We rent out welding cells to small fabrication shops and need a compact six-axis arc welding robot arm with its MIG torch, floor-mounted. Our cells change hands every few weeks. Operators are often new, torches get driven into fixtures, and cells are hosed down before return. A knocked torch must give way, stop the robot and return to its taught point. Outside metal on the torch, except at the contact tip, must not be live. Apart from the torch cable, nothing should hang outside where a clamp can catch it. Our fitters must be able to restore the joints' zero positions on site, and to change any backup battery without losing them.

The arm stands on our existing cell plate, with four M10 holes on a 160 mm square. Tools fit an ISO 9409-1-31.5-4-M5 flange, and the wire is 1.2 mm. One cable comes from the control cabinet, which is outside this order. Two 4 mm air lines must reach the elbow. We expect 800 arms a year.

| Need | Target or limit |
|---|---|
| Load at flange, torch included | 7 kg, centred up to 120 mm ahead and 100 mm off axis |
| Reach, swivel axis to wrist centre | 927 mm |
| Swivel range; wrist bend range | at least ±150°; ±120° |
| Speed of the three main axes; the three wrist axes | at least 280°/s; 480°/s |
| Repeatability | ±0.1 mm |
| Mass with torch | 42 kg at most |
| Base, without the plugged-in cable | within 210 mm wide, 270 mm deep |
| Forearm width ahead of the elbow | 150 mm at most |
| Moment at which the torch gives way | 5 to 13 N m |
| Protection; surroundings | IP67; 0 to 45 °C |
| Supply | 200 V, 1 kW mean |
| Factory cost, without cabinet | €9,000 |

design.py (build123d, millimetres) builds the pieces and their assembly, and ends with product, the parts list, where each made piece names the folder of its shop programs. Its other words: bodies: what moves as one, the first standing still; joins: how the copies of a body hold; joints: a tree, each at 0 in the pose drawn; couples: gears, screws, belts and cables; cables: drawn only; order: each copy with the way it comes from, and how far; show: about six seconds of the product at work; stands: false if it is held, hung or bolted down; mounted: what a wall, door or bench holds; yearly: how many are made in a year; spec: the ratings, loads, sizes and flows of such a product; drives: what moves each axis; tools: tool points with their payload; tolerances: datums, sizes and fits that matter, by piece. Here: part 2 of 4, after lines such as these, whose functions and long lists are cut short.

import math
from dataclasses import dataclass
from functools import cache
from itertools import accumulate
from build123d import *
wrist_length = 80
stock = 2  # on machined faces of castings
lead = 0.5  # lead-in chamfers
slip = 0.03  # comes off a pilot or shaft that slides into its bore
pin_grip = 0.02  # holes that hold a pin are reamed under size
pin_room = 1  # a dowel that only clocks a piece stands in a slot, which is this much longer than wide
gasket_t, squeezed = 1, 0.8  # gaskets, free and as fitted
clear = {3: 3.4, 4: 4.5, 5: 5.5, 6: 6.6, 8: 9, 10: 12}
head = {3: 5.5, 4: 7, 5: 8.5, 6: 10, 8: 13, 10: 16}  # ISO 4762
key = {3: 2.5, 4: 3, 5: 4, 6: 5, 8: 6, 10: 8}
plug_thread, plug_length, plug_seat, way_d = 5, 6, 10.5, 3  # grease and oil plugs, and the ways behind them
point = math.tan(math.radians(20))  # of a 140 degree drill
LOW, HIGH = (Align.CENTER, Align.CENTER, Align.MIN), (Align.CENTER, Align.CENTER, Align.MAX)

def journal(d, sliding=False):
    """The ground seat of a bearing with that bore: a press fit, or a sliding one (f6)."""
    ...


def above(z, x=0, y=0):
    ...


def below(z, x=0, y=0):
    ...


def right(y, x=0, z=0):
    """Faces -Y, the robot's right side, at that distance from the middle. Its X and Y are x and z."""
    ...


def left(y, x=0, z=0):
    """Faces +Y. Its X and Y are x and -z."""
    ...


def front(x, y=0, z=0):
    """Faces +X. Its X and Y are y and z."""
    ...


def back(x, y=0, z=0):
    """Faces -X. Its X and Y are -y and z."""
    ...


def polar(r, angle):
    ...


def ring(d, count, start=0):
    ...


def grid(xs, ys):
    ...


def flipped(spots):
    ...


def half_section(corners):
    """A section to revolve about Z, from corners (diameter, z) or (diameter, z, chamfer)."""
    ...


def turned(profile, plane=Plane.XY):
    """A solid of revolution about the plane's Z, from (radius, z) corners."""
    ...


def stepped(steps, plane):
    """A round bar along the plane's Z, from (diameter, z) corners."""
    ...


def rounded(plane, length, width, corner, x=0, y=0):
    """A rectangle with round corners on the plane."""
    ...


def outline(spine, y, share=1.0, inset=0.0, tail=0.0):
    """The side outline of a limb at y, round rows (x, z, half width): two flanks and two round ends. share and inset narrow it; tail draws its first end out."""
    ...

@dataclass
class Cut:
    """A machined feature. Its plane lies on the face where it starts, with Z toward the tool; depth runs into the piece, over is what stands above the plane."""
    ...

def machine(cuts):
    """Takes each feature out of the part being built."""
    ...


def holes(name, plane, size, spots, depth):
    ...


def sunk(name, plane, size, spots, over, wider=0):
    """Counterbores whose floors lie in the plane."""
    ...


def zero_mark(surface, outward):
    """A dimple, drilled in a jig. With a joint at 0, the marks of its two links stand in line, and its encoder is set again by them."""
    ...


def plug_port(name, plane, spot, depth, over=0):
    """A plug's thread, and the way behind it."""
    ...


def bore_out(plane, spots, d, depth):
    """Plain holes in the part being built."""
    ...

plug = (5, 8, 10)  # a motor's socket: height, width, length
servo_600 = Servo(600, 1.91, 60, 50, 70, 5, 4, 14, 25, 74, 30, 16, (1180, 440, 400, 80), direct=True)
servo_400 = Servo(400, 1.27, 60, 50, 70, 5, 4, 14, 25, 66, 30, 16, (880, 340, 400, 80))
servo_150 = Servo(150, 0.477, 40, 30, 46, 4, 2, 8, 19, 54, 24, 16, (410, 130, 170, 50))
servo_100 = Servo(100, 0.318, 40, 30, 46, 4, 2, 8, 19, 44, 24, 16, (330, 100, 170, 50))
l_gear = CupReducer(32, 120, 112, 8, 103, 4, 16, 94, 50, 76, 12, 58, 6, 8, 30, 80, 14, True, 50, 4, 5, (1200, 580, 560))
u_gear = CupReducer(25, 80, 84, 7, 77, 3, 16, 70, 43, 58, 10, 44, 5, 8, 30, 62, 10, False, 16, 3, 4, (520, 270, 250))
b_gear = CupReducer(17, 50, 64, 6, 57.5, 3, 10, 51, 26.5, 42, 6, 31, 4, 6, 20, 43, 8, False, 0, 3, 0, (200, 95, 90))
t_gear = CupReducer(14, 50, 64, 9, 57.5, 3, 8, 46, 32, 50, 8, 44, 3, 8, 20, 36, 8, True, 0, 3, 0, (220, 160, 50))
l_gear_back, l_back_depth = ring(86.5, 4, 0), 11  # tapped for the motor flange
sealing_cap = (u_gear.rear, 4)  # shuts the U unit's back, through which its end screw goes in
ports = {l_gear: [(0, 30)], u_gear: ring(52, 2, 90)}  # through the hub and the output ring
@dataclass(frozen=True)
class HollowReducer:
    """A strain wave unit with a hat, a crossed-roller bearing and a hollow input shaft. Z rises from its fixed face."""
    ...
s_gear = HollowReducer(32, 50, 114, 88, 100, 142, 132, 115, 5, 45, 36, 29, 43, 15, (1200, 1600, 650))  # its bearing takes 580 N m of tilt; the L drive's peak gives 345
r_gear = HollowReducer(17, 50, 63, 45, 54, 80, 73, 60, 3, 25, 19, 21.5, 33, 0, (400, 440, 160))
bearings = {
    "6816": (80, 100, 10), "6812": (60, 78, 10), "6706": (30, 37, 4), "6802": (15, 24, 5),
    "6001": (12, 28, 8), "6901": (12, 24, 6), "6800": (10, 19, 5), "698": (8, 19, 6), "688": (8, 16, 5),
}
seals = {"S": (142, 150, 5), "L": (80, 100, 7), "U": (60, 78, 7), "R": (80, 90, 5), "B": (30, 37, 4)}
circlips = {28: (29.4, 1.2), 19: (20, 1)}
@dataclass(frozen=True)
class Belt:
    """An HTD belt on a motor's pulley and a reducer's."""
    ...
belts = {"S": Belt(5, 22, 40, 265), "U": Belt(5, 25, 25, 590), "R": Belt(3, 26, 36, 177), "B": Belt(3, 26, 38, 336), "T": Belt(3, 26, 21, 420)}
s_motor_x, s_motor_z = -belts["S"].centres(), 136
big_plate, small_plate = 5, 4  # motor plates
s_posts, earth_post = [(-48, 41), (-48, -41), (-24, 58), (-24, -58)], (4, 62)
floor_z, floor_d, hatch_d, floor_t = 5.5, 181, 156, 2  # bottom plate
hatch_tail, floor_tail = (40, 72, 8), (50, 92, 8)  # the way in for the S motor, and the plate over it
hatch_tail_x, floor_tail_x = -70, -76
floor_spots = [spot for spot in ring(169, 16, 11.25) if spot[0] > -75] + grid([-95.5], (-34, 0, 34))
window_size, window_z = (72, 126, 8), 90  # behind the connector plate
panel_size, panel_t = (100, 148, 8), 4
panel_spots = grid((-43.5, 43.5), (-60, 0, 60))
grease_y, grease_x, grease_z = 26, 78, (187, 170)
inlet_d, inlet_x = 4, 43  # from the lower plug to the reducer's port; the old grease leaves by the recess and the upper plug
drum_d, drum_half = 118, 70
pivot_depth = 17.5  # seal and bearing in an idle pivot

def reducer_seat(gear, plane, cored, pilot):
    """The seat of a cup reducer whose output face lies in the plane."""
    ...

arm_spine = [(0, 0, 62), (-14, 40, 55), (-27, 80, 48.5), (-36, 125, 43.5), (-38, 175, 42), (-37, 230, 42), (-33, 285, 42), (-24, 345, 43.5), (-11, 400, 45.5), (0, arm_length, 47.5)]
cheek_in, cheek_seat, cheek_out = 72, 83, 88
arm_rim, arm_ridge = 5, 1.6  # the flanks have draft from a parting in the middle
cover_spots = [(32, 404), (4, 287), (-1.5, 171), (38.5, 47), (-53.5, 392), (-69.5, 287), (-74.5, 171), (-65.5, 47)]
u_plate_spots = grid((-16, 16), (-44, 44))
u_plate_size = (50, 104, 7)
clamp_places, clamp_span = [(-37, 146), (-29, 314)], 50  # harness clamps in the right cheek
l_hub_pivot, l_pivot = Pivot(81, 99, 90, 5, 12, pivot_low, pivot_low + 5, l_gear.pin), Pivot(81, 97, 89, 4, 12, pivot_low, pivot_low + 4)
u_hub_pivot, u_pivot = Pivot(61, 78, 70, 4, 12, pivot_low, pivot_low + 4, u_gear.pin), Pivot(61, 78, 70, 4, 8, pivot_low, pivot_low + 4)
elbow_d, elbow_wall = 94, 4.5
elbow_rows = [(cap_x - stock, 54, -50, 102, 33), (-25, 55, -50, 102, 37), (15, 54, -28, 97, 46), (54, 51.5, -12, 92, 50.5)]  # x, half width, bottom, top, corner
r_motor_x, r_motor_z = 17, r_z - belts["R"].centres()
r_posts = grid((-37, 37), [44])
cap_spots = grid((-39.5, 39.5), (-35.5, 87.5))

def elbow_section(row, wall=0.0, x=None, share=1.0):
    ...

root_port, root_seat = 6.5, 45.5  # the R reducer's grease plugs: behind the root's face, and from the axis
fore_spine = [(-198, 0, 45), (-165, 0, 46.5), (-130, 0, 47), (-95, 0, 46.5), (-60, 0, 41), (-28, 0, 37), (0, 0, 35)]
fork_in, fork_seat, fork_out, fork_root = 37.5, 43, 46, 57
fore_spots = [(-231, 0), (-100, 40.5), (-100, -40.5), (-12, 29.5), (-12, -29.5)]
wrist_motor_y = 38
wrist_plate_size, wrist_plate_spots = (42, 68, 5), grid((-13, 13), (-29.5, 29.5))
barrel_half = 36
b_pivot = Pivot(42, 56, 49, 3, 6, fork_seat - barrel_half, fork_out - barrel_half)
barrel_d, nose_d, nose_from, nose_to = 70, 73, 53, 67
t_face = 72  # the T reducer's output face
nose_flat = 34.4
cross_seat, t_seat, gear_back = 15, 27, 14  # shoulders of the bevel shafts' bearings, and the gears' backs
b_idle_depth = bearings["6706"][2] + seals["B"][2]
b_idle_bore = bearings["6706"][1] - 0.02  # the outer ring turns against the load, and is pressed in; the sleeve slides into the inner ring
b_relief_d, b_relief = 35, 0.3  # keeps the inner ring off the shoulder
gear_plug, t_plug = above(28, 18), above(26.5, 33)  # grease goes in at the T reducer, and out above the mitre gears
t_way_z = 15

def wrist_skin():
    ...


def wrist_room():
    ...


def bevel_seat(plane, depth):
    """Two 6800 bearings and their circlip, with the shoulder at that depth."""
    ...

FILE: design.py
wrist_cuts = [
    Cut("face", "driven end", left(barrel_half), (76, 76, 0), over=4),
    *reducer_seat(b_gear, left(barrel_half), b_gear.body - 2 * stock, b_gear.length - b_gear.seat() + 0.5),
    Cut("face", "idle end", right(barrel_half), (76, 76, 0), over=4),
    Cut("bore", "seal and bearing", right(barrel_half), b_idle_bore, b_idle_depth, was=14),
    Cut("seat", "relief for the inner ring", right(barrel_half - b_idle_depth), b_relief_d, b_relief, was=14),
    *bevel_seat(right(barrel_half - b_idle_depth - b_relief), barrel_half - b_idle_depth - b_relief - cross_seat),
    Cut("face", "nose", front(nose_to), (80, 80, 0), over=4),
    Cut("seat", "recess for the T reducer", front(nose_to), t_gear.flange + 1, nose_to - t_face + t_gear.seat(), was=t_gear.body - 2 * stock),
    Cut("bore", "T reducer pilot", front(t_face - t_gear.seat()), t_gear.body, t_gear.length - t_gear.seat() + 0.5, was=14),
    Cut("tap", "T reducer screws", front(t_face - t_gear.seat()), t_gear.bolt, 6.8, t_gear.spots()),
    *bevel_seat(front(t_face - t_gear.length - 0.5), t_face - t_gear.length - 0.5 - t_seat),
    Cut("drill", "grease way", front(t_face - t_gear.length - 0.5), way_d, t_face - t_gear.length - t_plug.origin.X, [(0, t_way_z)]),
    *[cut for plane in (gear_plug, t_plug) for cut in (Cut("spot", "plug seat", plane, plug_seat, over=6), *plug_port("grease", plane, [(0, 0)], plane.origin.Z - t_way_z + 2.5))],
    zero_mark((0, 4 - barrel_half, barrel_d / 2 - 0.2), (0, 0, 1)),
]


def make_wrist_body():
    with BuildPart() as wrist:
        add(wrist_skin())
        add(wrist_room(), mode=Mode.SUBTRACT)
        machine(wrist_cuts)
    return wrist.part


# ---------------------------------------------------------------- screws, bearings, seals
def hex_socket(across, top, depth):
    return Solid.extrude(Face(Wire.make_polygon([(x, y, top) for x, y in ring(across / math.cos(math.radians(30)), 6)])), (0, 0, -depth))


def shank(d, length):
    return [(0, -length), (d, -length, min(0.12 * d, 0.6)), (d, 0)]


@cache
def make_cap_screw(d, length):
    """ISO 4762."""
    with BuildPart() as screw:
        revolve(half_section([*shank(d, length), (head[d], 0), (head[d], d, d / 10), (0, d)]), Axis.Z)
        add(hex_socket(key[d], d, 0.55 * d), mode=Mode.SUBTRACT)
    return screw.part


@cache
def make_button_screw(d, length):
    """ISO 7380."""
    across, high = {3: 5.7, 4: 7.6, 5: 9.5, 6: 10.5, 8: 14, 10: 17.5}[d], 0.55 * d
    with BuildPart() as screw:
        with BuildSketch(Plane.XZ):
            with BuildLine():
                Polyline((0.42 * d, high), (0, high), (0, -length), (0.38 * d, -length), (d / 2, 0.12 * d - length), (d / 2, 0), (across / 2, 0), (across / 2, 0.15 * high))
                RadiusArc((across / 2, 0.15 * high), (0.42 * d, high), -0.9 * d)
            make_face()
        revolve(axis=Axis.Z)
        add(hex_socket(0.63 * d, high, 0.6 * high), mode=Mode.SUBTRACT)
    return screw.part


@cache
def make_set_screw(d, length):
    """ISO 4026."""
    with BuildPart() as screw:
        revolve(half_section([*shank(d, length), (0, 0)]), Axis.Z)
        add(hex_socket(d / 2, 0, 0.39 * length), mode=Mode.SUBTRACT)
    return screw.part


@cache
def make_ring(bore, outside, width, edge=0):
    """A washer, a standoff or a spring's room; with an edge, its outside is chamfered."""
    size = (edge,) if edge else ()
    with BuildPart() as part:
        revolve(half_section([(bore, 0), (outside, 0, *size), (outside, width, *size), (bore, width)]), Axis.Z)
    return part.part


def make_dowel(d, length):
    """ISO 2338."""
    return make_ring(0, d, length, d / 10)


def make_thin_nut(d, across, high):
    """ISO 4035."""
    with BuildPart() as nut:
        add(hex_socket(across, high, high))
        Cylinder(d / 2, high, align=LOW, mode=Mode.SUBTRACT)
    return nut.part


def race(name):
    bore, outside, _ = bearings[name]
    return round(bore + 0.32 * (outside - bore), 1)


@cache
def make_inner_ring(name):
    bore, _, width = bearings[name]
    with BuildPart() as inner:
        revolve(half_section([(bore, 0, 0.3), (race(name), 0), (race(name), width), (bore, width, 0.3)]), Axis.Z)
    return inner.part


def make_outer_ring(name):
    return make_ring(race(name) + 0.1, *bearings[name][1:], 0.3)


def make_lip_seal(name):
    shaft, bore, width = seals[name]
    with BuildPart() as seal:
        revolve(half_section([(bore, 0, lead), (bore, width), (shaft + 1, width), (shaft + 1, width / 2), (shaft, width / 2 - 0.5), (shaft, 1), (shaft + 3, 1), (shaft + 3, width - 1.5), (bore - 3, width - 1.5), (bore - 3, 0)]), Axis.Z)
    return seal.part


@cache
def make_circlip(bore):
    """DIN 472, as it sits in its groove."""
    groove, thick = circlips[bore]
    with BuildPart() as clip:
        with BuildSketch():
            Circle(groove / 2)
            Circle(bore / 2 - 1.4, mode=Mode.SUBTRACT)
            with Locations((bore / 2, 0)):
                Rectangle(bore / 2, 3, mode=Mode.SUBTRACT)
        extrude(amount=thick)
    return clip.part


def make_buffer(d, high, stud, reach):
    """A steel stop bolt; above its collar the head wears a skin of urethane."""
    with BuildPart() as buffer:
        revolve(half_section([*shank(stud, reach), (d, 0), (d, high, 1), (0, high)]), Axis.Z)
        add(hex_socket(key[stud] - 1, high, stud / 2), mode=Mode.SUBTRACT)
    return buffer.part


def make_foam_pad(length, width, thick):
    with BuildPart() as pad:
        Box(length, width, thick, align=LOW)
    return pad.part


washer_size, lock_washer = (10.5, 20, 2), (4.3, 8, 0.5)  # ISO 7089 M10, DIN 6798 M4
s_buffer, arm_buffer = (13, 8, 8, 12), (13, 13, 8, 12)  # diameter, height, stud and its length
fitting_thread, fitting_body, air_d, air_port = 8, (11, 11), 4, 5


def make_air_fitting(port=0):
    """A push-in fitting with a hexagon; one for a bulkhead has a tapped port in its stud."""
    across, long = fitting_body
    with BuildPart() as fitting:
        revolve(half_section([(2.5, -fitting_thread), *shank(8, fitting_thread)[1:], (across, 0), (across, 1), (8, 1), (8, long), (air_d, long), (air_d, 3), (2.5, 3)]), Axis.Z)
        with BuildSketch(above(1)):
            RegularPolygon(across / 2, 6, major_radius=False)
            Circle(3, mode=Mode.SUBTRACT)
        extrude(amount=long - 4)
        if port:
            bore_out(below(-fitting_thread), [(0, 0)], port, port)
    return fitting.part


# ---------------------------------------------------------------- motors and reducers
def flat(d):
    """How far the flat of a shaft lies from its axis."""
    return d / 2 - (0.5 if d < 9 else 1)


def flatted(d, plane=Plane.XY):
    """The section of a shaft with its flat toward +X."""
    x, y = flat(d), math.sqrt(d * d / 4 - flat(d) ** 2)
    return Face(Wire([Edge.make_three_point_arc((x, y), (-d / 2, 0), (x, -y)), Edge.make_line((x, -y), (x, y))])).moved(plane.location)


def motor_section(servo, z):
    """Eight-sided, so that a driver reaches the flange's screws."""
    half, corner = servo.size / 2, (servo.circle - head[servo.bolt] - 1.5) / math.sqrt(2) - servo.size / 2
    return Face(Wire.make_polygon([(x * u, y * v, z) for u, v, way in ((1, 1, 1), (-1, 1, -1), (-1, -1, 1), (1, -1, -1)) for x, y in ((half, corner), (corner, half))[::way]]))


@cache
def make_stator(servo):
    core = servo.size / 2 + 1
    with BuildPart() as stator:
        with BuildSketch():
            Rectangle(servo.size, servo.size)
            Circle(servo.circle / 2 + 4, mode=Mode.INTERSECT)
            with Locations(*servo.spots()):
                Circle(clear[servo.bolt] / 2, mode=Mode.SUBTRACT)
        extrude(amount=-servo.flange)
        extrude(motor_section(servo, 0), servo.stator, (0, 0, -1))
        revolve(half_section([(0, 0), (servo.pilot, 0), (servo.pilot, pilot_h, lead), (0, pilot_h)]), Axis.Z)
        add(stepped([(servo.shaft + 0.1, pilot_h), (servo.shaft + 0.1, -11), (core, -11), (core, 7 - servo.stator), (servo.shaft + 0.1, 7 - servo.stator), (servo.shaft + 0.1, -servo.stator)], Plane.XY), mode=Mode.SUBTRACT)
    return stator.part


@cache
def make_rotor(servo):
    """Shaft, magnet core, brake disc and code wheel."""
    d, core, disc, wheel = servo.shaft, servo.size / 2, -servo.stator - servo.brake / 2, -servo.stator - servo.brake - 5
    with BuildPart() as rotor:
        add(stepped([(d, pilot_h + 1), (d, -12), (core, -12), (core, 8 - servo.stator), (d, 8 - servo.stator), (d, disc), (core + 10, disc), (core + 10, disc - 3), (d, disc - 3), (d, wheel), (core, wheel), (core, wheel - 1)], Plane.XY))
        extrude(flatted(d, above(pilot_h + 1)), servo.reach - pilot_h - 1, (0, 0, 1))
        chamfer(rotor.edges().group_by(Axis.Z)[-1], 0.3)
        if servo.direct:
            bore_out(above(servo.reach), [(0, 0)], l_gear.end_bolt, end_tap)
    return rotor.part


def socket_block(servo, part, foot):
    """A socket, which stands on the motor at that radius."""
    with Locations(Vector(servo.socket(part)) + (plug[0] / 2, 0, 0)):
        Box(servo.size / 2 + plug[0] - foot, *plug[1:], align=(Align.MAX, Align.CENTER, Align.CENTER))


@cache
def make_brake(servo):
    top, bore, room = -servo.stator, servo.shaft + 1, servo.size / 2 + 11
    disc = top - servo.brake / 2
    with BuildPart() as brake:
        extrude(motor_section(servo, top), servo.brake, (0, 0, -1))
        add(stepped([(bore, top), (bore, disc + 0.3), (room, disc + 0.3), (room, disc - 3.3), (bore, disc - 3.3), (bore, top - servo.brake)], Plane.XY), mode=Mode.SUBTRACT)
        socket_block(servo, "brake", servo.cap() / 2 + 0.5)
    return brake.part


@cache
def make_encoder(servo):
    top = -servo.stator - servo.brake
    with BuildPart() as encoder:
        revolve(half_section([(0, top), (servo.cap(), top), (servo.cap(), servo.back(), 2), (0, servo.back())]), Axis.Z)
        socket_block(servo, "encoder", servo.cap() / 2 - 3)
        bore_out(above(top), [(0, 0)], servo.size / 2 + 4, 9)
    return encoder.part


pilot_h, cup_wall = 2.5, 0.6
end_screw, end_tap = 10, 10  # length of the wave generators' end screws, and of their threads in the shafts
pin_depth = 7  # in an output ring


def cam_section(cup, z):
    return Face(Wire([Edge.make_ellipse(cup / 2 - cup_wall - 0.05, cup / 2 - cup_wall - 0.7, above(z))]))


def make_cup_housing(gear):
    """Circular spline, with the outer race of the crossed rollers."""
    end, floor, room = -gear.length, 2 - gear.length, gear.cup + 0.1
    collar = [] if gear.from_back else [(gear.rear + 6, end), (gear.rear + 6, floor - sealing_cap[1])]
    wall = [*collar, (gear.rear, collar[-1][1] if collar else end, lead), (gear.rear, floor), (room, floor)] if gear.rear else [(room, end)]
    with BuildPart() as housing:
        revolve(half_section([(gear.out + 0.1, -1), (gear.flange, -1, lead), (gear.flange, -gear.seat()), (gear.body, -gear.seat()), (gear.body, end, lead), *wall, (room, -gear.out_t - 0.1), (gear.out + 0.1, -gear.out_t - 0.1)]), Axis.Z)
        bore_out(above(-1), gear.spots(), clear[gear.bolt], gear.flange_t)
        bore_out(above(-1), gear.spots(), head[gear.bolt] + 0.4, gear.bolt)
        if gear is l_gear:
            bore_out(below(end), l_gear_back, 4, l_back_depth)
    return housing.part


def make_cup_flexspline(gear):
    """The cup on its output ring; the input shaft, or its end screw, passes through the middle."""
    hub, hole, floor, rim = 0.6 * gear.out, gear.bore + (0 if gear.from_back else 8), -gear.out_t - 1, gear.cam()[0]
    with BuildPart() as cup:
        revolve(half_section([(hole, -3), (gear.recess, -3), (gear.recess, 0, lead), (gear.out, 0, lead), (gear.out, -gear.out_t), (hub, -gear.out_t), (hub, floor), (gear.cup, floor), (gear.cup, rim), (gear.cup - 2 * cup_wall, rim), (gear.cup - 2 * cup_wall, floor - 1), (hole, floor - 1)]), Axis.Z)
        bore_out(Plane.XY, gear.out_spots(), gear.out_bolt, gear.out_t - 0.5)
        if gear.pin:
            with BuildSketch(), Locations(*gear.pin_spots()):
                SlotOverall(gear.pin + pin_room, gear.pin)
            extrude(amount=-pin_depth, mode=Mode.SUBTRACT)
            bore_out(Plane.XY, ports[gear], way_d, gear.out_t)
    return cup.part


def make_cup_generator(gear):
    """The cam on its hub. The shaft's flat drives it, and the end screw draws its web against the shaft."""
    (low, high), end, seat = gear.cam(), gear.shaft_end(), gear.end_seat()
    mouth, inward = (low, 1) if gear.from_back else (high + 4, -1)
    with BuildPart() as cam:
        extrude(cam_section(gear.cup, low), high - low, (0, 0, 1))
        add(stepped([(gear.bore + 6, low), (gear.bore + 6, max(mouth, seat))], Plane.XY))
        extrude(flatted(gear.bore, above(mouth)), abs(end - mouth), (0, 0, inward), mode=Mode.SUBTRACT)
        add(stepped([(gear.bore + 2 * lead, mouth), (2 * flat(gear.bore) - 0.2, mouth + inward * (gear.bore / 2 - flat(gear.bore) + lead + 0.1))], Plane.XY), mode=Mode.SUBTRACT)
        add(stepped([(clear[gear.end_bolt], end), (clear[gear.end_bolt], seat), (head[gear.end_bolt] + 1, seat), (head[gear.end_bolt] + 1, seat + inward * gear.end_bolt)], Plane.XY), mode=Mode.SUBTRACT)
        bore_out(above(high), ring(0.55 * gear.cup, 4, 45), gear.cup / 8, high - low)
    return cam.part


hat_cam, shaft_shoulder, cover_t = (5, 14), -9, 6  # in a hollow reducer: the cam, where the pulley stops, the output cover


def hat(gear):
    return gear.pilot - 5


def guard_spots(gear):
    return ring(gear.shaft + 14, 3, 60)


def make_hollow_housing(gear):
    with BuildPart() as housing:
        revolve(half_section([(gear.shaft + 0.1, -gear.spigot), (gear.pilot, -gear.spigot, lead), (gear.pilot, 0), (gear.inner, 0, lead), (gear.inner, gear.high - 2), (hat(gear) + 0.1, gear.high - 2), (hat(gear) + 0.1, 3), (gear.shaft + 0.1, 3)]), Axis.Z)
        bore_out(below(0), gear.spots(), gear.bolt, 8)
        if gear is s_gear:  # grease comes from below to the teeth, and leaves on the far side
            bore_out(below(0), [(inlet_x, -grease_y)], inlet_d, hat_cam[0] + 3)
            bore_out(front(inlet_x, grease_y, hat_cam[0] + 1), [(0, 0)], way_d, inlet_x / 3)
            bore_out(back(-gear.inner / 2, z=hat_cam[0] + 1), [(0, 0)], way_d, (gear.inner - hat(gear)) / 2 + 1)
    return housing.part


def make_hollow_flexspline(gear):
    """The hat with the outer ring of the crossed rollers and the output cover."""
    bore, brim, inside = gear.shaft + 0.1, gear.high - 1.9, hat(gear) - 2 * cup_wall
    with BuildPart() as part:
        revolve(half_section([(bore, gear.top), (gear.out_pilot, gear.top, lead), (gear.out_pilot, gear.high), (gear.outer, gear.high, lead), (gear.outer, gear.low, 1), (gear.inner + 0.1, gear.low), (gear.inner + 0.1, brim), (hat(gear), brim), (hat(gear), hat_cam[0]), (inside, hat_cam[0]), (inside, gear.top - cover_t - 1), (bore, gear.top - cover_t - 1)]), Axis.Z)
        bore_out(above(gear.high), gear.out_spots(), clear[gear.bolt], gear.high - gear.low)
        bore_out(above(gear.top), guard_spots(gear), 3, cover_t)
        if gear is r_gear:  # grease ports, under the forearm's plugs
            port_z, port_r = gear.high + root_port, (gear.shaft + inside) / 4
            for plane in (front(gear.out_pilot / 2, z=port_z), left(gear.out_pilot / 2, z=port_z)):
                bore_out(plane, [(0, 0)], way_d, gear.out_pilot / 2 - port_r + 1)
            bore_out(above(port_z), [(port_r, 0), (0, port_r)], way_d - 0.5, cover_t)
    return part.part


def make_hollow_generator(gear):
    with BuildPart() as cam:
        extrude(flatted(gear.shaft, above(-gear.reach)), gear.reach + shaft_shoulder, (0, 0, 1))
        add(stepped([(gear.shaft + 3, shaft_shoulder), (gear.shaft + 3, -gear.spigot - 1), (gear.shaft, -gear.spigot - 1), (gear.shaft, gear.top - 3)], Plane.XY))
        extrude(cam_section(hat(gear), hat_cam[0]), hat_cam[1] - hat_cam[0], (0, 0, 1))
        bore_out(above(gear.top), [(0, 0)], gear.hollow, gear.top + gear.reach)
    return cam.part


# ---------------------------------------------------------------- guard tubes: they keep the harness off the input shafts
guard_t, guard_past = 3, 3


def guard_bore(gear):
    return gear.hollow - (5 if gear is s_gear else 4)


def guard_section(gear):
    end, tube, bore, top = -gear.reach - guard_past, gear.hollow - 1, guard_bore(gear), gear.top + guard_t
    flange = 2 * math.hypot(*guard_spots(gear)[0]) + 8
    return [(bore, end, 0.7), (tube, end, 0.3), (tube, gear.top - 2), (gear.shaft, gear.top - 2, lead), (gear.shaft, gear.top), (flange, gear.top), (flange, top, lead), (bore, top, 2)]


def guard_cuts(gear):
    return [holes("flange screws", above(gear.top + guard_t), 3, guard_spots(gear), guard_t)]


def turned_piece(section, cuts=()):
    """A turned piece with what is drilled and milled into it afterwards."""
    with BuildPart() as piece:
        revolve(half_section(section), Axis.Z)
        machine(cuts)
    return piece.part


def make_s_guard_tube():
    return turned_piece(guard_section(s_gear), guard_cuts(s_gear))


def make_r_guard_tube():
    return turned_piece(guard_section(r_gear), guard_cuts(r_gear))


# ---------------------------------------------------------------- hubs and sleeves of the three forks; Z starts at the end of the drum
l_hub_floor, u_hub_floor, b_hub_floor = 9, 11, 5  # under the heads of the screws into the reducer
l_dowel, u_dowel = (l_gear.pin, 12), (u_gear.pin, 10)
l_fill, l_fill_length = 10, 8  # the L reducer's filling and level plug


@dataclass(frozen=True)
class InputBearings:
    """An input shaft's two bearings, set far apart for the belt's pull. The inner one floats in the hub's pilot; the outer one, in a boss under the pulley, has a shoulder and a circlip."""

    inner: str
    outer: str
    shoulder: float
    boss: float

    def collar(self):
        """Where the shaft's collar lies between them."""
        return bearings[self.inner][2] - pilot_h, self.shoulder

    def clip(self):
        return self.shoulder + bearings[self.outer][2]

    def corners(self, pivot):
        """The hub's boss and bore."""
        small, bore, clip = bearings[self.inner][1], bearings[self.outer][1], self.clip()
        groove, thick = circlips[bore]
        top = clip + thick + 1.5
        seat = [(bore, top, 0.3), (bore, clip + thick + 0.1), (groove, clip + thick + 0.1), (groove, clip), (bore, clip), (bore, self.shoulder), (small, self.shoulder, 0.3), (small, -pilot_h)]
        return [(self.boss, pivot.high), (self.boss, top, lead), *seat]


u_bearings, b_bearings = InputBearings("6901", "6001", 12.5, 34), InputBearings("688", "698", 4.5, 23)


def flange_corners(pivot):
    return [(pivot.bore - slip, pivot.low), (pivot.flange, pivot.low, 0.3), (pivot.flange, pivot.high, lead)]


def hub_corners(gear, pivot):
    return [(gear.recess - slip, -pilot_h, lead), (gear.recess - slip, 0), (pivot.bore - slip, 0, lead), *flange_corners(pivot)]


def flange_holes(pivot):
    return holes("flange screws", above(pivot.high), pivot.bolt, pivot.spots(), pivot.high - pivot.low)


def hub_cuts(gear, pivot, floor, top):
    """top is the face that the reducer's screws, its dowel and its plugs go in from."""
    cuts = [flange_holes(pivot), *[sunk("screw seats", above(floor), gear.out_bolt, gear.out_spots(), top - floor)] * (top > floor), holes("reducer screws", above(floor), gear.out_bolt, gear.out_spots(), floor)]
    if gear.pin:
        cuts.append(Cut("ream", "cheek dowel", above(pivot.high), pivot.pin - pin_grip, pivot.high - pivot.low + 1.5, pivot.pin_spots()))
        cuts.append(Cut("ream", "reducer dowel", above(top), gear.pin - pin_grip, top + 1.5, gear.pin_spots()))
        cuts += plug_port("oil" if gear is l_gear else "grease", above(top), ports[gear], top + 1)
    return cuts


def sleeve_section(pivot, name, end, wall, sliding=False):
    bore, seat = bearings[name][0] - 2 * wall, journal(bearings[name][0], sliding)
    return [(bore, end, lead), (seat, end, 1), (seat, 1), (pivot.bore - slip, 1, 0.3), *flange_corners(pivot), (bore, pivot.high, 1)]


def sleeve_cuts(pivot):
    """Two screws in the jacking threads draw the sleeve out of its bearing."""
    return [flange_holes(pivot), Cut("tap", "jacking threads", above(pivot.high), pivot.bolt, spots=ring(pivot.circle, 2), through=pivot.high - pivot.low)]


l_dish = l_gear.out_circle + 14
l_hub_section = [(0, -pilot_h), *hub_corners(l_gear, l_hub_pivot), (l_dish, l_hub_pivot.high, lead), (l_dish, l_hub_floor), (0, l_hub_floor)]
u_hub_section = [*hub_corners(u_gear, u_hub_pivot), *u_bearings.corners(u_hub_pivot)]
b_hub_section = [*hub_corners(b_gear, b_pivot), *b_bearings.corners(b_pivot)]
l_sleeve_section = sleeve_section(l_pivot, "6816", 0.5 - pivot_depth, 3.5)
u_sleeve_section = sleeve_section(u_pivot, "6812", 0.5 - pivot_depth, 3.5)
_, steady_d, steady_t = bearings["6802"]  # takes the T belt's pull, and floats in the B sleeve
*b_sleeve_outside, (b_sleeve_bore, *_) = sleeve_section(b_pivot, "6706", 0.5 - b_idle_depth, 4, sliding=True)
b_sleeve_section = [*b_sleeve_outside, (steady_d, b_pivot.high, lead), (steady_d, b_pivot.high - steady_t - 0.8), (b_sleeve_bore, b_pivot.high - steady_t - 0.8)]
l_hub_cuts = [*hub_cuts(l_gear, l_hub_pivot, l_hub_floor, l_hub_floor), Cut("tap", "filling plug", above(l_hub_floor), l_fill, through=l_hub_floor + pilot_h)]
u_hub_cuts = hub_cuts(u_gear, u_hub_pivot, u_hub_floor, u_hub_pivot.high)
b_hub_cuts = hub_cuts(b_gear, b_pivot, b_hub_floor, b_pivot.high)


def make_l_hub():
    return turned_piece(l_hub_section, l_hub_cuts)


def make_u_hub():
    return turned_piece(u_hub_section, u_hub_cuts)


def make_b_hub():
    return turned_piece(b_hub_section, b_hub_cuts)


def make_l_sleeve():
    return turned_piece(l_sleeve_section, sleeve_cuts(l_pivot))


def make_u_sleeve():
    return turned_piece(u_sleeve_section, sleeve_cuts(u_pivot))


def make_b_sleeve():
    return turned_piece(b_sleeve_section, sleeve_cuts(b_pivot))


# ---------------------------------------------------------------- flange between the L motor and its reducer; Z starts at the motor's face
l_flange_d, l_flange_t, l_flange_spigot = 93, 7, 1.8
o_ring, o_groove = (53, 2), (2.5, 1.6)  # on each face: bore and cord; width and depth
l_flange_section = [(servo_600.pilot, 0, lead), (l_flange_d, 0, lead), (l_flange_d, l_flange_t, lead), (l_gear.rear - slip, l_flange_t), (l_gear.rear - slip, l_flange_t + l_flange_spigot, lead), (20, l_flange_t + l_flange_spigot, lead), (20, pilot_h + 0.5), (servo_600.pilot, pilot_h + 0.5)]
l_flange_cuts = [
    holes("reducer screws", above(l_flange_t), 4, l_gear_back, l_flange_t),
    Cut("tap", "motor screws", above(l_flange_t), servo_600.bolt, spots=servo_600.spots(), through=l_flange_t),
]


def make_l_motor_flange():
    with BuildPart() as flange:
        revolve(half_section(l_flange_section), Axis.Z)
        with BuildSketch(above(l_flange_t), below(0)):
            Circle((sum(o_ring) + o_groove[0]) / 2)
            Circle((sum(o_ring) - o_groove[0]) / 2, mode=Mode.SUBTRACT)
        extrude(amount=-o_groove[1], mode=Mode.SUBTRACT)
        machine(l_flange_cuts)
    return flange.part


def make_o_ring(bore, cord):
    with BuildPart() as seal:
        Torus((bore + cord) / 2, cord / 2)
    return seal.part


# ---------------------------------------------------------------- pulleys and belts
def toothed(belt, teeth, z):
    """The section of an HTD pulley, with a groove on +X."""
    _, _, groove, depth, _ = belt.sizes()
    with BuildSketch() as section:
        Circle(belt.across(teeth) / 2)
        with PolarLocations(belt.across(teeth) / 2 - depth + groove + 1, teeth):
            SlotCenterToCenter(2, 2 * groove, mode=Mode.SUBTRACT)
    return section.sketch.face().moved(Pos(0, 0, z))


def face_width(belt):
    return belt.sizes()[0] + {5: 2, 3: 1}[belt.pitch]


def set_screw(belt):
    return {5: (4, 6), 3: (3, 3)}[belt.pitch]


@dataclass(frozen=True)
class Pulley:
    """A driven pulley, cut from toothed bar. Z starts in the middle of the belt; hub and nose point to -Z."""

    belt: Belt
    bore: float
    hub_d: float
    hub: float
    nose: float  # bears on a bearing's inner ring
    screw_z: float
    collar: float = 0  # between the teeth and a bearing on the hub

    def section(self):
        half, across = face_width(self.belt) / 2, self.belt.across(self.belt.driven)
        end, nose_d = -half - self.hub - self.nose, 1.25 * self.bore
        nose = [(nose_d, end), (nose_d, end + self.nose)] if self.nose else []
        hub = [(self.hub_d, end + self.nose, lead), (self.hub_d, -half - self.collar)] if self.hub else []
        collar = [(math.ceil(self.hub_d) + 1.5, -half - z) for z in (self.collar, 0)] if self.collar else []
        return [(self.bore, end, 0.3), *nose, *hub, *collar, (across, -half), (across, half), (self.bore, half, 0.3)]

    def cuts(self):
        size, outside = set_screw(self.belt)[0], (self.hub_d if self.screw_z else self.belt.across(self.belt.driven)) / 2
        start = min(outside, self.bore / 2 + 2 * size)
        relief = [Cut("drill", "way for the key", front(outside, z=self.screw_z), clear[size], outside - start, over=0.5)] * (outside > start)
        return [*relief, Cut("tap", "set screw", front(start, z=self.screw_z), size, over=0.5, through=start - self.bore / 2 + 0.3)]


u_belt_z = cheek_seat + belts["U"].sizes()[4] - drum_half
b_belt_z = wrist_motor_y + belts["B"].sizes()[4] - barrel_half
t_belt_y = wrist_motor_y + belts["T"].sizes()[4]
pulleys = {
    "S": Pulley(belts["S"], s_gear.shaft, 55, 9, 0, -10),
    "U": Pulley(belts["U"], bearings[u_bearings.outer][0], 0, 0, u_belt_z - face_width(belts["U"]) / 2 - u_bearings.clip(), 0),
    "R": Pulley(belts["R"], r_gear.shaft, 31, 5.5, 0, -6.2),
    "B": Pulley(belts["B"], bearings[b_bearings.outer][0], 0, 0, b_belt_z - face_width(belts["B"]) / 2 - b_bearings.clip(), 0),
    "T": Pulley(belts["T"], bearings["6800"][0], bearings["6802"][0] - slip, 22.5, 2, 0, t_belt_y - face_width(belts["T"]) / 2 - fork_out),
}


def driven_pulley(pulley):
    with BuildPart() as wheel:
        revolve(half_section(pulley.section()), Axis.Z)
        extrude(toothed(pulley.belt, pulley.belt.driven, -40), 50, (0, 0, 1), mode=Mode.INTERSECT)
        machine(pulley.cuts())
    return wheel.part


def make_s_pulley():
    return driven_pulley(pulleys["S"])


def make_u_pulley():
    return driven_pulley(pulleys["U"])


def make_r_pulley():
    return driven_pulley(pulleys["R"])


def make_b_pulley():
    return driven_pulley(pulleys["B"])


def make_t_pulley():
    return driven_pulley(pulleys["T"])


motor_screw_z = 7.7  # a motor pulley's set screw, above the motor's face


def make_motor_pulley(servo, belt):
    """Bought, with two flanges. Z starts at the motor's face."""
    low, high = belt.sizes()[4] - face_width(belt) / 2, belt.sizes()[4] + face_width(belt) / 2
    rim, hub = belt.across(belt.driver) + 4, 2 * servo.shaft + 2
    with BuildPart() as wheel:
        add(stepped([(hub, pilot_h + 1.5), (hub, low - 0.8), (rim, low - 0.8), (rim, low)], Plane.XY))
        extrude(toothed(belt, belt.driver, low), high - low, (0, 0, 1))
        add(stepped([(rim, high), (rim, high + 0.8)], Plane.XY))
        bore_out(above(high + 1), [(0, 0)], servo.shaft, high)
        bore_out(front(hub / 2, z=motor_screw_z), [(0, 0)], set_screw(belt)[0], hub / 2)
    return wheel.part


def make_belt(belt):
    """The driven pulley is at the origin, the motor's on +X. Its teeth are left out"""
    width, thick, *_ = belt.sizes()
    span, big, small = belt.centres(), belt.across(belt.driven) / 2, belt.across(belt.driver) / 2
    angle = math.degrees(math.acos((big - small) / span))
    with BuildPart() as band:
        with BuildSketch():
            for more, mode in ((thick, Mode.ADD), (0, Mode.SUBTRACT)):
                a, b = Vector(polar(big + more, angle)), Vector(polar(small + more, angle)) + (span, 0)
                with BuildLine():
                    ThreePointArc(a, (-big - more, 0), (a.X, -a.Y))
                    Line((a.X, -a.Y), (b.X, -b.Y))
                    ThreePointArc((b.X, -b.Y), (span + small + more, 0), b)
                    Line(b, a)
                make_face(mode=mode)
        extrude(amount=width / 2, both=True)
    return band.part


# ---------------------------------------------------------------- input shafts and the mitre gears of T
mitre_module, mitre_teeth, mitre_face, mitre_hub, mitre_bore = 0.8, 20, 3.6, 13, 6
mitre_screw_z, mitre_tip = gear_back - 2.3, 6.5


def bevel_shaft(shoulder, top, top_d):
    """From the mitre gear's seat: the collar, two bearings, and the seat of a pulley or wave generator."""
    d, _, width = bearings["6800"]
    small, past = mitre_bore - slip, shoulder + 2 * width
    return [(0, mitre_tip), (small, mitre_tip, 0.3), (small, gear_back), (1.25 * d, gear_back, 0.3), (1.25 * d, shoulder), (journal(d), shoulder), (journal(d), past), (top_d - slip, past), (top_d - slip, top, 0.3), (0, top)]


def flat_cut(d, start, end):
    return Cut("pocket", "flat", front(flat(d) - slip / 2, z=(start + end) / 2), (d + 8, abs(end - start), 2.5), over=d / 2 - flat(d) + 0.1)


def end_hole(plane, gear):
    return Cut("tap", "end screw", plane, gear.end_bolt, end_tap - 0.5)


def input_shaft(gear, pair, pulley, belt_z):
    """From the wave generator's seat: a journal on each side of the collar, and the pulley's seat."""
    d, start, top, (low, high) = pulley.bore, gear.shaft_end(), belt_z + face_width(pulley.belt) / 2, pair.collar()
    section = [
        *[(0, start), (gear.bore - slip, start, 0.3), (gear.bore - slip, -pilot_h), (journal(d), -pilot_h), (journal(d), low), (1.25 * d, low)],
        *[(1.25 * d, high), (journal(d), high), (journal(d), pair.clip()), (d - slip, pair.clip()), (d - slip, top, 0.3), (0, top)],
    ]
    return section, [flat_cut(gear.bore, start - 3, gear.cam()[1] + 5), flat_cut(d, belt_z - 3, top + 3), end_hole(below(start), gear)]


u_shaft = input_shaft(u_gear, u_bearings, pulleys["U"], u_belt_z)
b_shaft = input_shaft(b_gear, b_bearings, pulleys["B"], b_belt_z)
t_cam, t_end = t_face + t_gear.cam()[0], t_face + t_gear.shaft_end()
gear_flat = flat_cut(mitre_bore, mitre_tip - 3, gear_back - 0.5)
cross_shaft = bevel_shaft(cross_seat, t_belt_y + face_width(belts["T"]) / 2, pulleys["T"].bore), [gear_flat, flat_cut(pulleys["T"].bore, t_belt_y - 3, t_belt_y + 7)]
t_shaft = bevel_shaft(t_seat, t_end, t_gear.bore), [gear_flat, flat_cut(t_gear.bore, t_cam - 1, t_end + 3), end_hole(above(t_end), t_gear)]


def make_u_input_shaft():
    return turned_piece(*u_shaft)


def make_b_input_shaft():
    return turned_piece(*b_shaft)


def make_t_cross_shaft():
    return turned_piece(*cross_shaft)


def make_t_input_shaft():
    return turned_piece(*t_shaft)


@cache
def make_mitre_gear():
    """Its origin is the apex of the pitch cone; the flanks are involutes on the back cone."""
    m, half = mitre_module, math.sqrt(0.5)
    cone = m * mitre_teeth / 2 / half
    base, inner = cone * math.cos(math.radians(20)), 1 - mitre_face / cone
    involute = lambda r: math.tan(math.acos(min(base / r, 1))) - math.acos(min(base / r, 1))

    def flank(rise, hand, share):
        r = cone + rise
        angle = (math.pi * m / 4 - 0.04) / cone + involute(cone) - involute(r)
        up, across = r * math.cos(angle) - cone, r * math.sin(angle)
        return Vector((cone + up) * half, hand * across, (cone - up) * half) * share

    sections = []
    for share in (1, inner):
        sides = [[flank(rise * m, hand, share) for rise in (-1.5, -0.7, 0.15, 1)] for hand in (1, -1)]
        (a, b, c, d), (e, f, g, h) = sides
        sections.append(Wire([Edge.make_line(a, b), Edge.make_three_point_arc(b, c, d), Edge.make_line(d, h), Edge.make_three_point_arc(h, g, f), Edge.make_line(f, e), Edge.make_line(e, a)]))
    root_r, root_z = (cone - 1.25 * m) * half, (cone + 1.25 * m) * half
    with BuildPart() as gear:
        add(turned([(mitre_bore / 2, root_z * inner), (root_r * inner, root_z * inner), (root_r, root_z), (mitre_hub / 2, root_z + root_r - mitre_hub / 2), (mitre_hub / 2, gear_back), (mitre_bore / 2 + 0.3, gear_back), (mitre_bore / 2, gear_back - 0.3)]))
        with PolarLocations(0, mitre_teeth):
            add(Solid.make_loft(sections, ruled=True))
        bore_out(front(mitre_hub / 2, z=mitre_screw_z), [(0, 0)], 3, mitre_hub / 2)
    return gear.part

# ---------------------------------------------------------------- tool flange (ISO 9409-1-31.5-4-M5) and nose cap; Z starts at the T reducer's output face
flange_d, flange_h, flange_floor = 58, wrist_length - t_face, 4.5
iso_circle, iso_recess, iso_pin = 31.5, 20, 5
iso_spots, pin_spot = ring(iso_circle, 4, 45), [(0, iso_circle / 2)]
flange_section = [(0, -pilot_h), (t_gear.recess - slip, -pilot_h, lead), (t_gear.recess - slip, 0), (flange_d, 0, lead), (flange_d, flange_h, 1), (iso_recess, flange_h, lead), (iso_recess, flange_h - 4), (0, flange_h - 4)]
flange_cuts = [
    sunk("screw seats", above(flange_floor), t_gear.out_bolt, t_gear.out_spots(), flange_h - flange_floor),
    holes("reducer screws", above(flange_floor), t_gear.out_bolt, t_gear.out_spots(), flange_floor),
    Cut("tap", "tool screws", above(flange_h), 5, spots=iso_spots, through=flange_h),
    Cut("ream", "pin hole", above(flange_h), iso_pin, flange_h + 1.5, pin_spot),
    zero_mark((flange_d / 2, 0, flange_h - 3), (1, 0, 0)),
]
cap_end, cap_bore = 3, t_gear.flange - 0.09
nose_cap_section = [(cap_bore, nose_to - t_face, lead), (nose_d, nose_to - t_face, 0.3), (nose_d, cap_end, 1.2), (flange_d + 0.6, cap_end, 0.3), (flange_d + 0.6, -0.5), (cap_bore, -0.5)]
nose_cap_cuts = [Cut("pocket", "flat", left(nose_flat), (36, 16, 3), over=nose_d / 2 - nose_flat + 0.1), zero_mark((flange_d / 2 + 3.5, 0, cap_end), (0, 0, 1))]


def make_tool_flange():
    return turned_piece(flange_section, flange_cuts)


def make_nose_cap():
    return turned_piece(nose_cap_section, nose_cap_cuts)


# ---------------------------------------------------------------- motor plates; the slots tension the belts
slot_travel, pilot_room = 3, 0.3
s_plate_spots = [(x - s_motor_x, y) for x, y in s_posts]
r_plate_spots = [(y, z - r_motor_z) for y, z in r_posts]
s_plate_half = [(-31, 32), (-4, 32), (-4, 48), (22, 65.5), (38, 65.5), (44, 40), (44, 20), (34, 14)]
r_plate_half = [(21, -21), (24, 16), (24, 38), (43, 38), (43, 54), (14, 54), (14, 22)]  # its arms pass the U reducer
r_tongue, r_tie_y = (8, 45), -39  # width and reach of the tongue that the harness is tied to in the elbow
s_tie_spots = [(-x - s_motor_x, y) for x, y in guard_spots(s_gear)[::2]]


def motor_taps(servo, thick):
    return [Cut("tap", "motor screws", above(thick), servo.bolt, spots=servo.spots(), through=thick)]


s_plate_taps = [Cut("tap", "tie bracket screws", above(big_plate), 3, spots=s_tie_spots, through=big_plate)]


def motor_plate(servo, shapes, spots, size, way, thick, taps=()):
    with BuildPart() as plate:
        with BuildSketch():
            add(shapes)
            Circle((servo.pilot + pilot_room) / 2, mode=Mode.SUBTRACT)
            with Locations(*spots):
                SlotCenterToCenter(slot_travel, clear[size], way, mode=Mode.SUBTRACT)
        extrude(amount=thick)
        machine([*motor_taps(servo, thick), *taps])
    return plate.part


def patch(length, width, corner, x=0, y=0):
    face = Face(rounded(Plane.XY, length, width, corner, x, y))
    return face if face.normal_at().Z > 0 else -face


def make_s_motor_plate():
    shape = Face(Wire.make_polygon(flipped(s_plate_half) + s_plate_half[::-1]))
    return motor_plate(servo_400, [shape.fillet_2d(5, shape.vertices())], s_plate_spots, 4, 0, big_plate, s_plate_taps)


def make_u_motor_plate():
    return motor_plate(servo_400, [patch(64, 64, 7), patch(*u_plate_size)], u_plate_spots, 4, 90, big_plate)


def make_r_motor_plate():
    shape, (width, reach) = Face(Wire.make_polygon(r_plate_half + [(-x, y) for x, y in r_plate_half[::-1]])), r_tongue
    tongue = [patch(reach - 20, width, 1, -reach / 2 - 10, -r_motor_z), patch(3, width + 4, 1, 1.5 - reach, -r_motor_z)]
    return motor_plate(servo_150, [shape.fillet_2d(3, shape.vertices()), *tongue], r_plate_spots, 4, 90, small_plate)


def make_wrist_motor_plate():
    return motor_plate(servo_100, [patch(*wrist_plate_size)], wrist_plate_spots, 3, 0, small_plate)


# ---------------------------------------------------------------- plates, clamps and gaskets
# places on the connector plate are from its middle
connector_at, connector_size, connector_cut = (-14, -25), (43, 93, 4), (35, 65, 3)
connector_h, connector_in = 34, 4.5  # its housing outside the plate, and its insert inside
connector_spots = grid((-16, 16), (-41.5, 41.5))
air_spots = grid([24], (-18, -44))
cell_at, cell_size = (-14, 35), (14.5, 50.5)
cell_pad, cell_gap = (8, 30, 1.5), 1  # foam under the cell, and what the strap squeezes it to
harness_pad = (24, 16, 4)  # under and over the leads in each clamp, and wider than its strap
board_at, board_size, board_t = (22, 30), (56, 20, 2), 1.6
board_spots = grid((-24, 24), [0])
standoff, standoff_depth = (3, 4.2, 8), 4  # thread, shank, length; blind, so that no water comes through
earth_lug = (4.3, 8, 0.8, 15)  # hole, ring, thickness, and length to the barrel's end


@dataclass(frozen=True)
class Saddle:
    """A strap with two feet, bent from sheet."""

    span: float
    length: float
    width: float
    inside: float
    height: float
    thick: float
    bolt: int


harness_clamp = Saddle(clamp_span, clamp_span + 12, 12, 28, 13, 1.5, 4)
cell_strap = Saddle(28, 35, 10, cell_size[0] + 1, cell_size[0] + cell_gap - standoff[2] + panel_t, 1, 3)
standoff_spots = [(board_at[0], board_at[1] + x) for x, _ in board_spots] + [(cell_at[0] + side * cell_strap.span / 2, cell_at[1]) for side in (-1, 1)]
connector_cuts = [
    Cut("tap", "connector screws", above(panel_t, *connector_at), 4, spots=connector_spots, through=panel_t),
    Cut("drill", "standoffs", above(panel_t), standoff[1], panel_t + 1, standoff_spots),
]


def saddle(strap):
    t, x = strap.thick, (strap.inside + strap.thick) / 2
    with BuildPart() as part:
        with BuildSketch(Plane.XZ):
            with BuildLine():
                FilletPolyline((-strap.length / 2, t / 2), (-x, t / 2), (-x, strap.height + t / 2), (x, strap.height + t / 2), (x, t / 2), (strap.length / 2, t / 2), radius=1.5 * t)
            trace(line_width=t)
        extrude(amount=strap.width / 2, both=True)
        bore_out(above(t), grid((-strap.span / 2, strap.span / 2), [0]), clear[strap.bolt], t)
    return part.part


def make_harness_clamp():
    return saddle(harness_clamp)


def make_battery_strap():
    return saddle(cell_strap)


@dataclass(frozen=True)
class TieBracket:
    """An angle on two of a guard tube's screws; the harness is tied to its tongue, on the axis. Z starts under its foot."""

    gear: HollowReducer
    face: float  # of the tongue, from the axis
    tongue: float
    thick, foot, height, tie_z = 1.5, 10, 24, 16

    def spots(self):
        return guard_spots(self.gear)[::2]

    def heel(self):
        """Where the bend starts."""
        return self.face + 2 * self.thick

    def head(self):
        """Keeps the tie on the tongue."""
        return self.tongue + 4, tongue_head

    def foot_shapes(self):
        """The foot, and the relief that the bend is let into."""
        x, y = self.spots()[0]
        return patch(self.foot, 2 * y + self.foot, 4, x), patch(10, self.tongue + 4, 0.9, self.heel() - 4)


s_bracket, r_bracket = TieBracket(s_gear, 7, 14), TieBracket(r_gear, 4, 8)
tie_width, tie_thick, tongue_head = 4.8, 1.2, 4


def tie_bracket(bracket):
    t, x = bracket.thick, bracket.face + bracket.thick / 2
    foot, relief = bracket.foot_shapes()
    with BuildPart() as part:
        with BuildSketch():
            add(foot)
            add(relief, mode=Mode.SUBTRACT)
        extrude(amount=t)
        with BuildSketch(Plane.XZ):
            with BuildLine():
                FilletPolyline((bracket.heel() + 2, t / 2), (x, t / 2), (x, bracket.height - 1), radius=1.5 * t)
            trace(line_width=t)
        extrude(amount=bracket.tongue / 2, both=True)
        with BuildSketch(front(bracket.face, z=bracket.height - tongue_head / 2)):
            RectangleRounded(*bracket.head(), 1)
        extrude(amount=t)
        bore_out(above(t), bracket.spots(), clear[3], t)
    return part.part


def make_s_tie_bracket():
    return tie_bracket(s_bracket)


def make_r_tie_bracket():
    return tie_bracket(r_bracket)


# lead: diameter, colour, and its column and row under the arm's cover
leads = {
    "L power": (4, "orange", 5, 0), "L encoder": (3, "green", 5, 1), "U power": (4, "orange", 2, 0), "U encoder": (3, "green", 2, 1),
    "R power": (3.2, "orange", 0, 0), "R encoder": (3, "green", 0, 1), "B power": (3.2, "orange", 3, 0), "B encoder": (3, "green", 3, 1),
    "T power": (3.2, "orange", 4, 0), "T encoder": (3, "green", 4, 1), "air 1": (air_d, "blue", 1, 0), "air 2": (air_d, "blue", 1, 1),
}
# the leads in each tie, layer by layer from the tongue
s_bundle = (("air 1", "air 2", "U power", "L power"), ("R power", "B power", "T power", "L encoder"), ("R encoder", "U encoder", "B encoder", "T encoder"))
u_bundle = (("air 1", "air 2"), ("R power", "B power", "T power"), ("R encoder", "B encoder", "T encoder"))
r_bundle = (("T power", "B power"), ("T encoder", "B encoder"))


def layer_sizes(layer):
    return [leads[name][0] for name in layer]


def in_bundle(bundle, name):
    """Where a lead lies, from the middle of the tongue's face."""
    k = next(k for k, layer in enumerate(bundle) if name in layer)
    sizes, n = layer_sizes(bundle[k]), bundle[k].index(name)
    return -sum(max(layer_sizes(layer)) for layer in bundle[:k]) - max(sizes) / 2, sum(sizes[:n]) + (sizes[n] - sum(sizes)) / 2


def make_cable_tie(tongue, thick, bundle):
    """As it lies round a tongue, whose face is at x = 0, and the leads."""
    depths = list(accumulate(max(layer_sizes(layer)) for layer in bundle))
    wide, narrow = max(tongue, *(sum(layer_sizes(layer)) for layer in bundle)) / 2, sum(layer_sizes(bundle[-1])) / 2
    half = [(thick, tongue / 2), (0, wide), (-depths[-2], wide), (-depths[-1], narrow)]
    loop = Face(Wire.make_polygon(half + flipped(half[::-1])))
    with BuildPart() as tie:
        with BuildSketch():
            offset(loop, tie_thick)
            add(loop, mode=Mode.SUBTRACT)
        extrude(amount=tie_width / 2, both=True)
        with Locations((thick + tie_thick / 2, 0)):
            Box(5, 6, tie_width + 2, align=(Align.MIN, Align.CENTER, Align.CENTER))
    return tie.part


def sheet_piece(thick, shapes, openings, spots, size, lands=()):
    """A flat piece with its openings and screw holes; lands reach into the openings round the holes."""
    with BuildPart() as piece:
        with BuildSketch():
            add(shapes)
            if openings:
                add(openings, mode=Mode.SUBTRACT)
            if lands:
                add(lands)
                add(shapes, mode=Mode.INTERSECT)
            with Locations(*spots):
                Circle(clear[size] / 2, mode=Mode.SUBTRACT)
        extrude(amount=thick, dir=(0, 0, 1))
    return piece.part


def disc(d, x=0, y=0):
    return Face(Wire.make_circle(d / 2, above(0, x, y)))


def floor_shapes():
    return [disc(floor_d - 1), patch(*floor_tail, x=floor_tail_x)]


def make_bottom_plate():
    return sheet_piece(floor_t, floor_shapes(), [], floor_spots, 4)


def make_bottom_gasket():
    return sheet_piece(gasket_t, floor_shapes(), [disc(hatch_d), patch(*hatch_tail, x=hatch_tail_x)], floor_spots, 4)


def make_connector_plate():
    openings = [patch(*connector_cut, *connector_at), *(disc(8.2, *spot) for spot in air_spots)]
    with BuildPart() as plate:
        add(sheet_piece(panel_t, [patch(*panel_size)], openings, panel_spots, 4))
        machine(connector_cuts)
    return plate.part


def make_connector_gasket():
    return sheet_piece(gasket_t, [patch(*panel_size)], [patch(window_size[0] + 4, *window_size[1:])], panel_spots, 4)


def cover_gasket(spine, rim, spots, size, boss, tabs=()):
    outer, inner = (Face(right(0).to_local_coords(outline(spine, 0, inset=inset))) for inset in (0, rim))
    return sheet_piece(gasket_t, [outer], [inner], spots, size, [*tabs, *(disc(boss, *spot) for spot in spots)])


def make_arm_gasket():
    return cover_gasket(arm_spine, arm_rim, cover_spots, 4, 12)


def make_forearm_gasket():
    return cover_gasket(fore_spine, 4, fore_spots, 3, 11, [patch(16, 12, 4, x=fore_spots[0][0] - 3)])


def make_cap_gasket():
    outer, inner = (Face(front(0).to_local_coords(elbow_section(elbow_rows[0], wall, 0))) for wall in (0, elbow_wall))
    return sheet_piece(gasket_t, [outer], [inner], cap_spots, 4, [disc(13, *spot) for spot in cap_spots])


def make_connector():
    """A high bulkhead housing of size 10B with its insert and two latch studs. Z starts on the plate's outside."""
    width, length, corner = connector_cut
    with BuildPart() as connector:
        extrude(patch(*connector_size), 4)
        extrude(patch(width + 6, length + 8, corner + 2), connector_h)
        extrude(patch(width - 2, length - 2, corner), -panel_t - connector_in)
        extrude(patch(*connector_cut).moved(Pos(0, 0, connector_h)), -12, mode=Mode.SUBTRACT)
        for hand in (right, left):
            add(stepped([(5, 2), (5, 8)], hand(length / 2, z=connector_h - 10)))
        bore_out(above(connector_h - 12), grid(range(-12, 13, 6), range(-28, 29, 4)), 2, 5)
        bore_out(above(4), connector_spots, clear[4], 4)
    return connector.part


def make_standoff():
    with BuildPart() as post:
        Cylinder(standoff[1] / 2, standoff[2], align=LOW)
        Cylinder(standoff[1] / 2 + 0.045, 1.5, align=LOW)
        bore_out(above(standoff[2]), [(0, 0)], standoff[0], standoff_depth)
    return post.part


def make_earth_lug():
    hole, across, thick, length = earth_lug
    with BuildPart() as lug:
        with BuildSketch():
            Circle(across / 2)
            Rectangle(length - 3, 3, align=(Align.MIN, Align.CENTER))
            Circle(hole / 2, mode=Mode.SUBTRACT)
        extrude(amount=thick)
        add(stepped([(4, length - 7), (4, length)], front(0, z=2)))
    return lug.part


def make_battery_board():
    with BuildPart() as board:
        extrude(patch(*board_size), board_t)
        bore_out(above(board_t), board_spots, 3.2, board_t)
    return board.part


# ---------------------------------------------------------------- shock sensor; Z starts at the tool flange's face
# The spring holds the plunger's three balls in their seats with 590 N. A knock of 5.7 to 11.5 N m, by its direction, tips the plunger
# over the balls; that always moves its middle back, 0.3 mm in the first 2 degrees, onto the switch on the axis.
# Three long screws hold the closed sensor on its adapter. They pass notches in the plunger, and stop its twist after 10 degrees, while the balls are still on their cones.
adapter_d, adapter_h, adapter_floor, sensor_pilot = 62, 9, 3.5, 16
sensor_d, sensor_end, sensor_bore, sensor_floor = 60, 66, 52, 15
sensor_spots, notch_d = ring(45, 3, 90), 12
rib_d, rib_end, rib_width, rib_angles = 66, 25, 13, range(45, 360, 90)
lug_r, lug_d, lug_from, lug_angles = 33, 9, 52, (90, 210, 330)
lug_spots, band_d = [polar(lug_r, angle) for angle in lug_angles], 2 * lug_r + lug_d + 1
sensor_cap_t, boot_collar, boot_end = 6, (32, 4), 92
shank_d, shank_end = 22, 128
plate_d, plate_z = 48, (54, 62.7)  # the plunger's plate
ball_d, ball_seat, seat_pilot, ball_spots = 6, 11, 2, ring(39, 3, 30)  # each in a cone of 120 degrees, so that a twist lifts it out at 8 to 10 N m
seat_depth = ball_seat / 2 / math.sqrt(3)
ball_z = sensor_end - 2 + seat_depth - ball_d / math.sqrt(3)
spring_wire, spring_d, spring_coils, spring_free, spring_z = 5, 36, 4, 52, sensor_floor - 2
ball_bond = 0.1  # the balls are bonded with the cap on, so that each finds its seat
switch_thread, switch_d, switch_lead = 6, 8, 30  # its lead leaves at that height
switch_tip, trip_screw, trip_way = 50, (5, 8), 7  # the trip point is set last, by a screw in the plunger that a key reaches through the shank
flange_pin, clock_pin = (iso_pin, 18), (4, 8)  # one clocks adapter and body on the flange, the other the bracket on the shank
clamp_x = 110
socket_angle, socket_z, socket_size = 45, 44, (15, 32, 10)
lead_way, lead_way_d = 16, 14  # takes the switch's lead under the spring

adapter_pilot, body_pilot = iso_recess - 2 * slip, sensor_pilot - 2 * slip  # have room for where the dowel stands
adapter_section = [(0, -3), (adapter_pilot, -3, lead), (adapter_pilot, 0), (adapter_d, 0, lead), (adapter_d, adapter_h, lead), (sensor_pilot, adapter_h, lead), (sensor_pilot, adapter_h - 2.5), (0, adapter_h - 2.5)]
adapter_cuts = [
    sunk("screw seats", above(adapter_floor), 5, iso_spots, adapter_h - adapter_floor),
    holes("flange screws", above(adapter_floor), 5, iso_spots, adapter_floor),
    Cut("ream", "pin hole", above(adapter_h), iso_pin - pin_grip, adapter_h + 1.5, pin_spot),
    Cut("tap", "sensor screws", above(adapter_h), 4, spots=sensor_spots, through=adapter_h),
]


def lobed(angles, reach, width, d=sensor_d, corner=3.2):
    """The sensor's round with lobes that stand out of it."""
    with BuildSketch() as shape:
        Circle(d / 2)
        for angle in angles:
            with Locations(polar(reach - 6, angle)):
                SlotCenterToCenter(12, width, angle)
        fillet([v for v in shape.vertices() if abs(math.hypot(v.X, v.Y) - d / 2) < 1e-4], corner)
    return shape.sketch.face()


socket_plane = Plane((*polar(sensor_d / 2, socket_angle), socket_z), (*polar(1, socket_angle + 90), 0), (*polar(1, socket_angle), 0))
sensor_section = [
    *[(0, adapter_h - 2), (body_pilot, adapter_h - 2, lead), (body_pilot, adapter_h), (rib_d, adapter_h, lead), (rib_d, rib_end), (sensor_d, rib_end)],
    *[(sensor_d, lug_from), (band_d, lug_from), (band_d, sensor_end), (sensor_bore, sensor_end, lead), (sensor_bore, sensor_floor)],
    *[(spring_d + 0.6, sensor_floor), (spring_d + 0.6, spring_z), (0, spring_z)],
]
sensor_cuts = [
    Cut("contour", "three lugs", above(sensor_end), lobed(lug_angles, lug_r, lug_d), sensor_end - lug_from, was=band_d),
    Cut("tap", "cap screws", above(sensor_end), 4, spots=lug_spots, through=sensor_end - lug_from),
    Cut("contour", "four ribs", below(adapter_h), lobed(rib_angles, rib_d / 2, rib_width, sensor_d + 1), rib_end - adapter_h, was=rib_d + 2 * rib_width),
    holes("adapter screws", below(adapter_h), 4, flipped(sensor_spots), sensor_floor - adapter_h),
    Cut("ream", "pin hole", below(adapter_h), iso_pin, sensor_floor - adapter_h + 1.5, flipped(pin_spot)),
    Cut("drill", "way for the lead", below(adapter_h), lead_way_d, sensor_floor - adapter_h, [polar(lead_way, -socket_angle)]),
    Cut("tap", "switch", below(adapter_h - 2), switch_thread, through=spring_z - adapter_h + 2),
    Cut("tap", "socket", socket_plane, 8, over=1, through=(sensor_d - sensor_bore) / 2 + 0.5),
]
cap_top = sensor_end + sensor_cap_t
cap_pilot = sensor_bore - 0.15
sensor_cap_section = [(shank_d + 4, sensor_end - 2, lead), (cap_pilot, sensor_end - 2, lead), (cap_pilot, sensor_end), (band_d, sensor_end), (band_d, cap_top), (boot_collar[0], cap_top), (boot_collar[0], cap_top + boot_collar[1], lead), (shank_d + 4, cap_top + boot_collar[1], lead)]
sensor_cap_cuts = [
    Cut("contour", "three lugs", below(sensor_end), lobed([-angle for angle in lug_angles], lug_r, lug_d), sensor_cap_t, was=band_d),
    Cut("drill", "pilot holes of the seats", below(sensor_end - 2), seat_pilot, seat_depth, flipped(ball_spots)),
    Cut("cone", "ball seats", below(sensor_end - 2), ball_seat, seat_depth, flipped(ball_spots)),
    sunk("screw seats", above(cap_top - 4), 4, sensor_spots, 4),
    holes("adapter screws", above(cap_top - 4), 4, sensor_spots, sensor_cap_t - 2),
    holes("cap screws", below(sensor_end), 4, flipped(lug_spots), sensor_cap_t),
]
spring_pilot = spring_d - 2 * spring_wire - 1
trip_top = switch_tip + trip_screw[1]
plunger_section = [
    *[(0, plate_z[0] - 3), (spring_pilot, plate_z[0] - 3, 1), (spring_pilot, plate_z[0]), (plate_d, plate_z[0], lead), (plate_d, plate_z[1], lead), (shank_d, plate_z[1])],
    *[(shank_d, shank_end, 1), (14, shank_end, lead), (14, shank_end - 24), (trip_way, shank_end - 24), (trip_way, trip_top), (0, trip_top)],
]
plunger_cuts = [
    Cut("drill", "ball pockets", above(plate_z[1]), ball_d + ball_bond, plate_z[1] - ball_z + math.hypot(1, point) * ball_d / 2 - point * (ball_d + ball_bond) / 2, ball_spots),
    Cut("seat", "notches", below(plate_z[0]), notch_d, plate_z[1] - plate_z[0] + 0.5, flipped(sensor_spots)),
    Cut("tap", "trip screw", below(plate_z[0] - 3), trip_screw[0], through=trip_top - plate_z[0] + 3),
    Cut("ream", "bracket dowel", front(shank_d / 2, z=clamp_x), clock_pin[0], 6, over=0.5),
]


def make_sensor_adapter():
    return turned_piece(adapter_section, adapter_cuts)


def make_sensor_body():
    return turned_piece(sensor_section, sensor_cuts)


def make_sensor_cap():
    return turned_piece(sensor_cap_section, sensor_cap_cuts)


def make_sensor_plunger():
    return turned_piece(plunger_section, plunger_cuts)


def make_sensor_spring():
    return make_ring(spring_d - 2 * spring_wire, spring_d, plate_z[0] - spring_z)


def make_ball():
    with BuildPart() as ball:
        Sphere(ball_d / 2)
    return ball.part


boot_wall, boot_grip = 2, 0.95  # its bores are this share of what they grip


def make_sensor_boot():
    wide, narrow, start, neck = boot_collar[0] * boot_grip / 2, shank_d * boot_grip / 2, cap_top + 10, boot_end - 3
    with BuildPart() as boot:
        with BuildSketch(Plane.XZ):
            with BuildLine():
                Polyline((wide, start), (wide, cap_top), (wide + boot_wall, cap_top), (wide + boot_wall, start))
                TangentArc((wide + boot_wall, start), (narrow + boot_wall, boot_end - 1), tangent=(0, 1))
                Polyline((narrow + boot_wall, boot_end - 1), (narrow + boot_wall, boot_end), (narrow, boot_end), (narrow, neck))
                TangentArc((wide, start), (narrow, neck), tangent=(0, 1))
            make_face()
        revolve(axis=Axis.Z)
    return boot.part


def make_sensor_switch():
    """A barrel switch; the trip screw just touches its pin."""
    low, tip = adapter_h - 2, switch_tip
    with BuildPart() as switch:
        add(stepped([(switch_thread, low), (switch_thread, spring_z + 7), (switch_d, spring_z + 7), (switch_d, tip - 8), (3, tip - 8), (3, tip)], Plane.XY))
    return switch.part


def make_sensor_socket():
    """An angled socket with an M8 nose. Z starts on the sensor's outside."""
    width, length, high = socket_size
    middle = length / 2 - 6
    with BuildPart() as box:
        extrude(patch(width, length, 2, y=middle).moved(Pos(0, 0, 0.3)), high)
        add(stepped([(8, -4), (8, 0.3)], Plane.XY))
        bore_out(above(high + 0.3), [(0, middle)], 8, 6)
    return box.part


# ---------------------------------------------------------------- torch bracket: two split clamps and the cranked arm between them
torch_at, torch_tilt = (120, 0, 109.5), 7
wax_stock, slit = 0.6, 1
foot_spots, foot_r, foot_y = [(-1, -34.5), (22, -34.5)], 10, (-4, 8)  # the holder's foot, from the torch axis
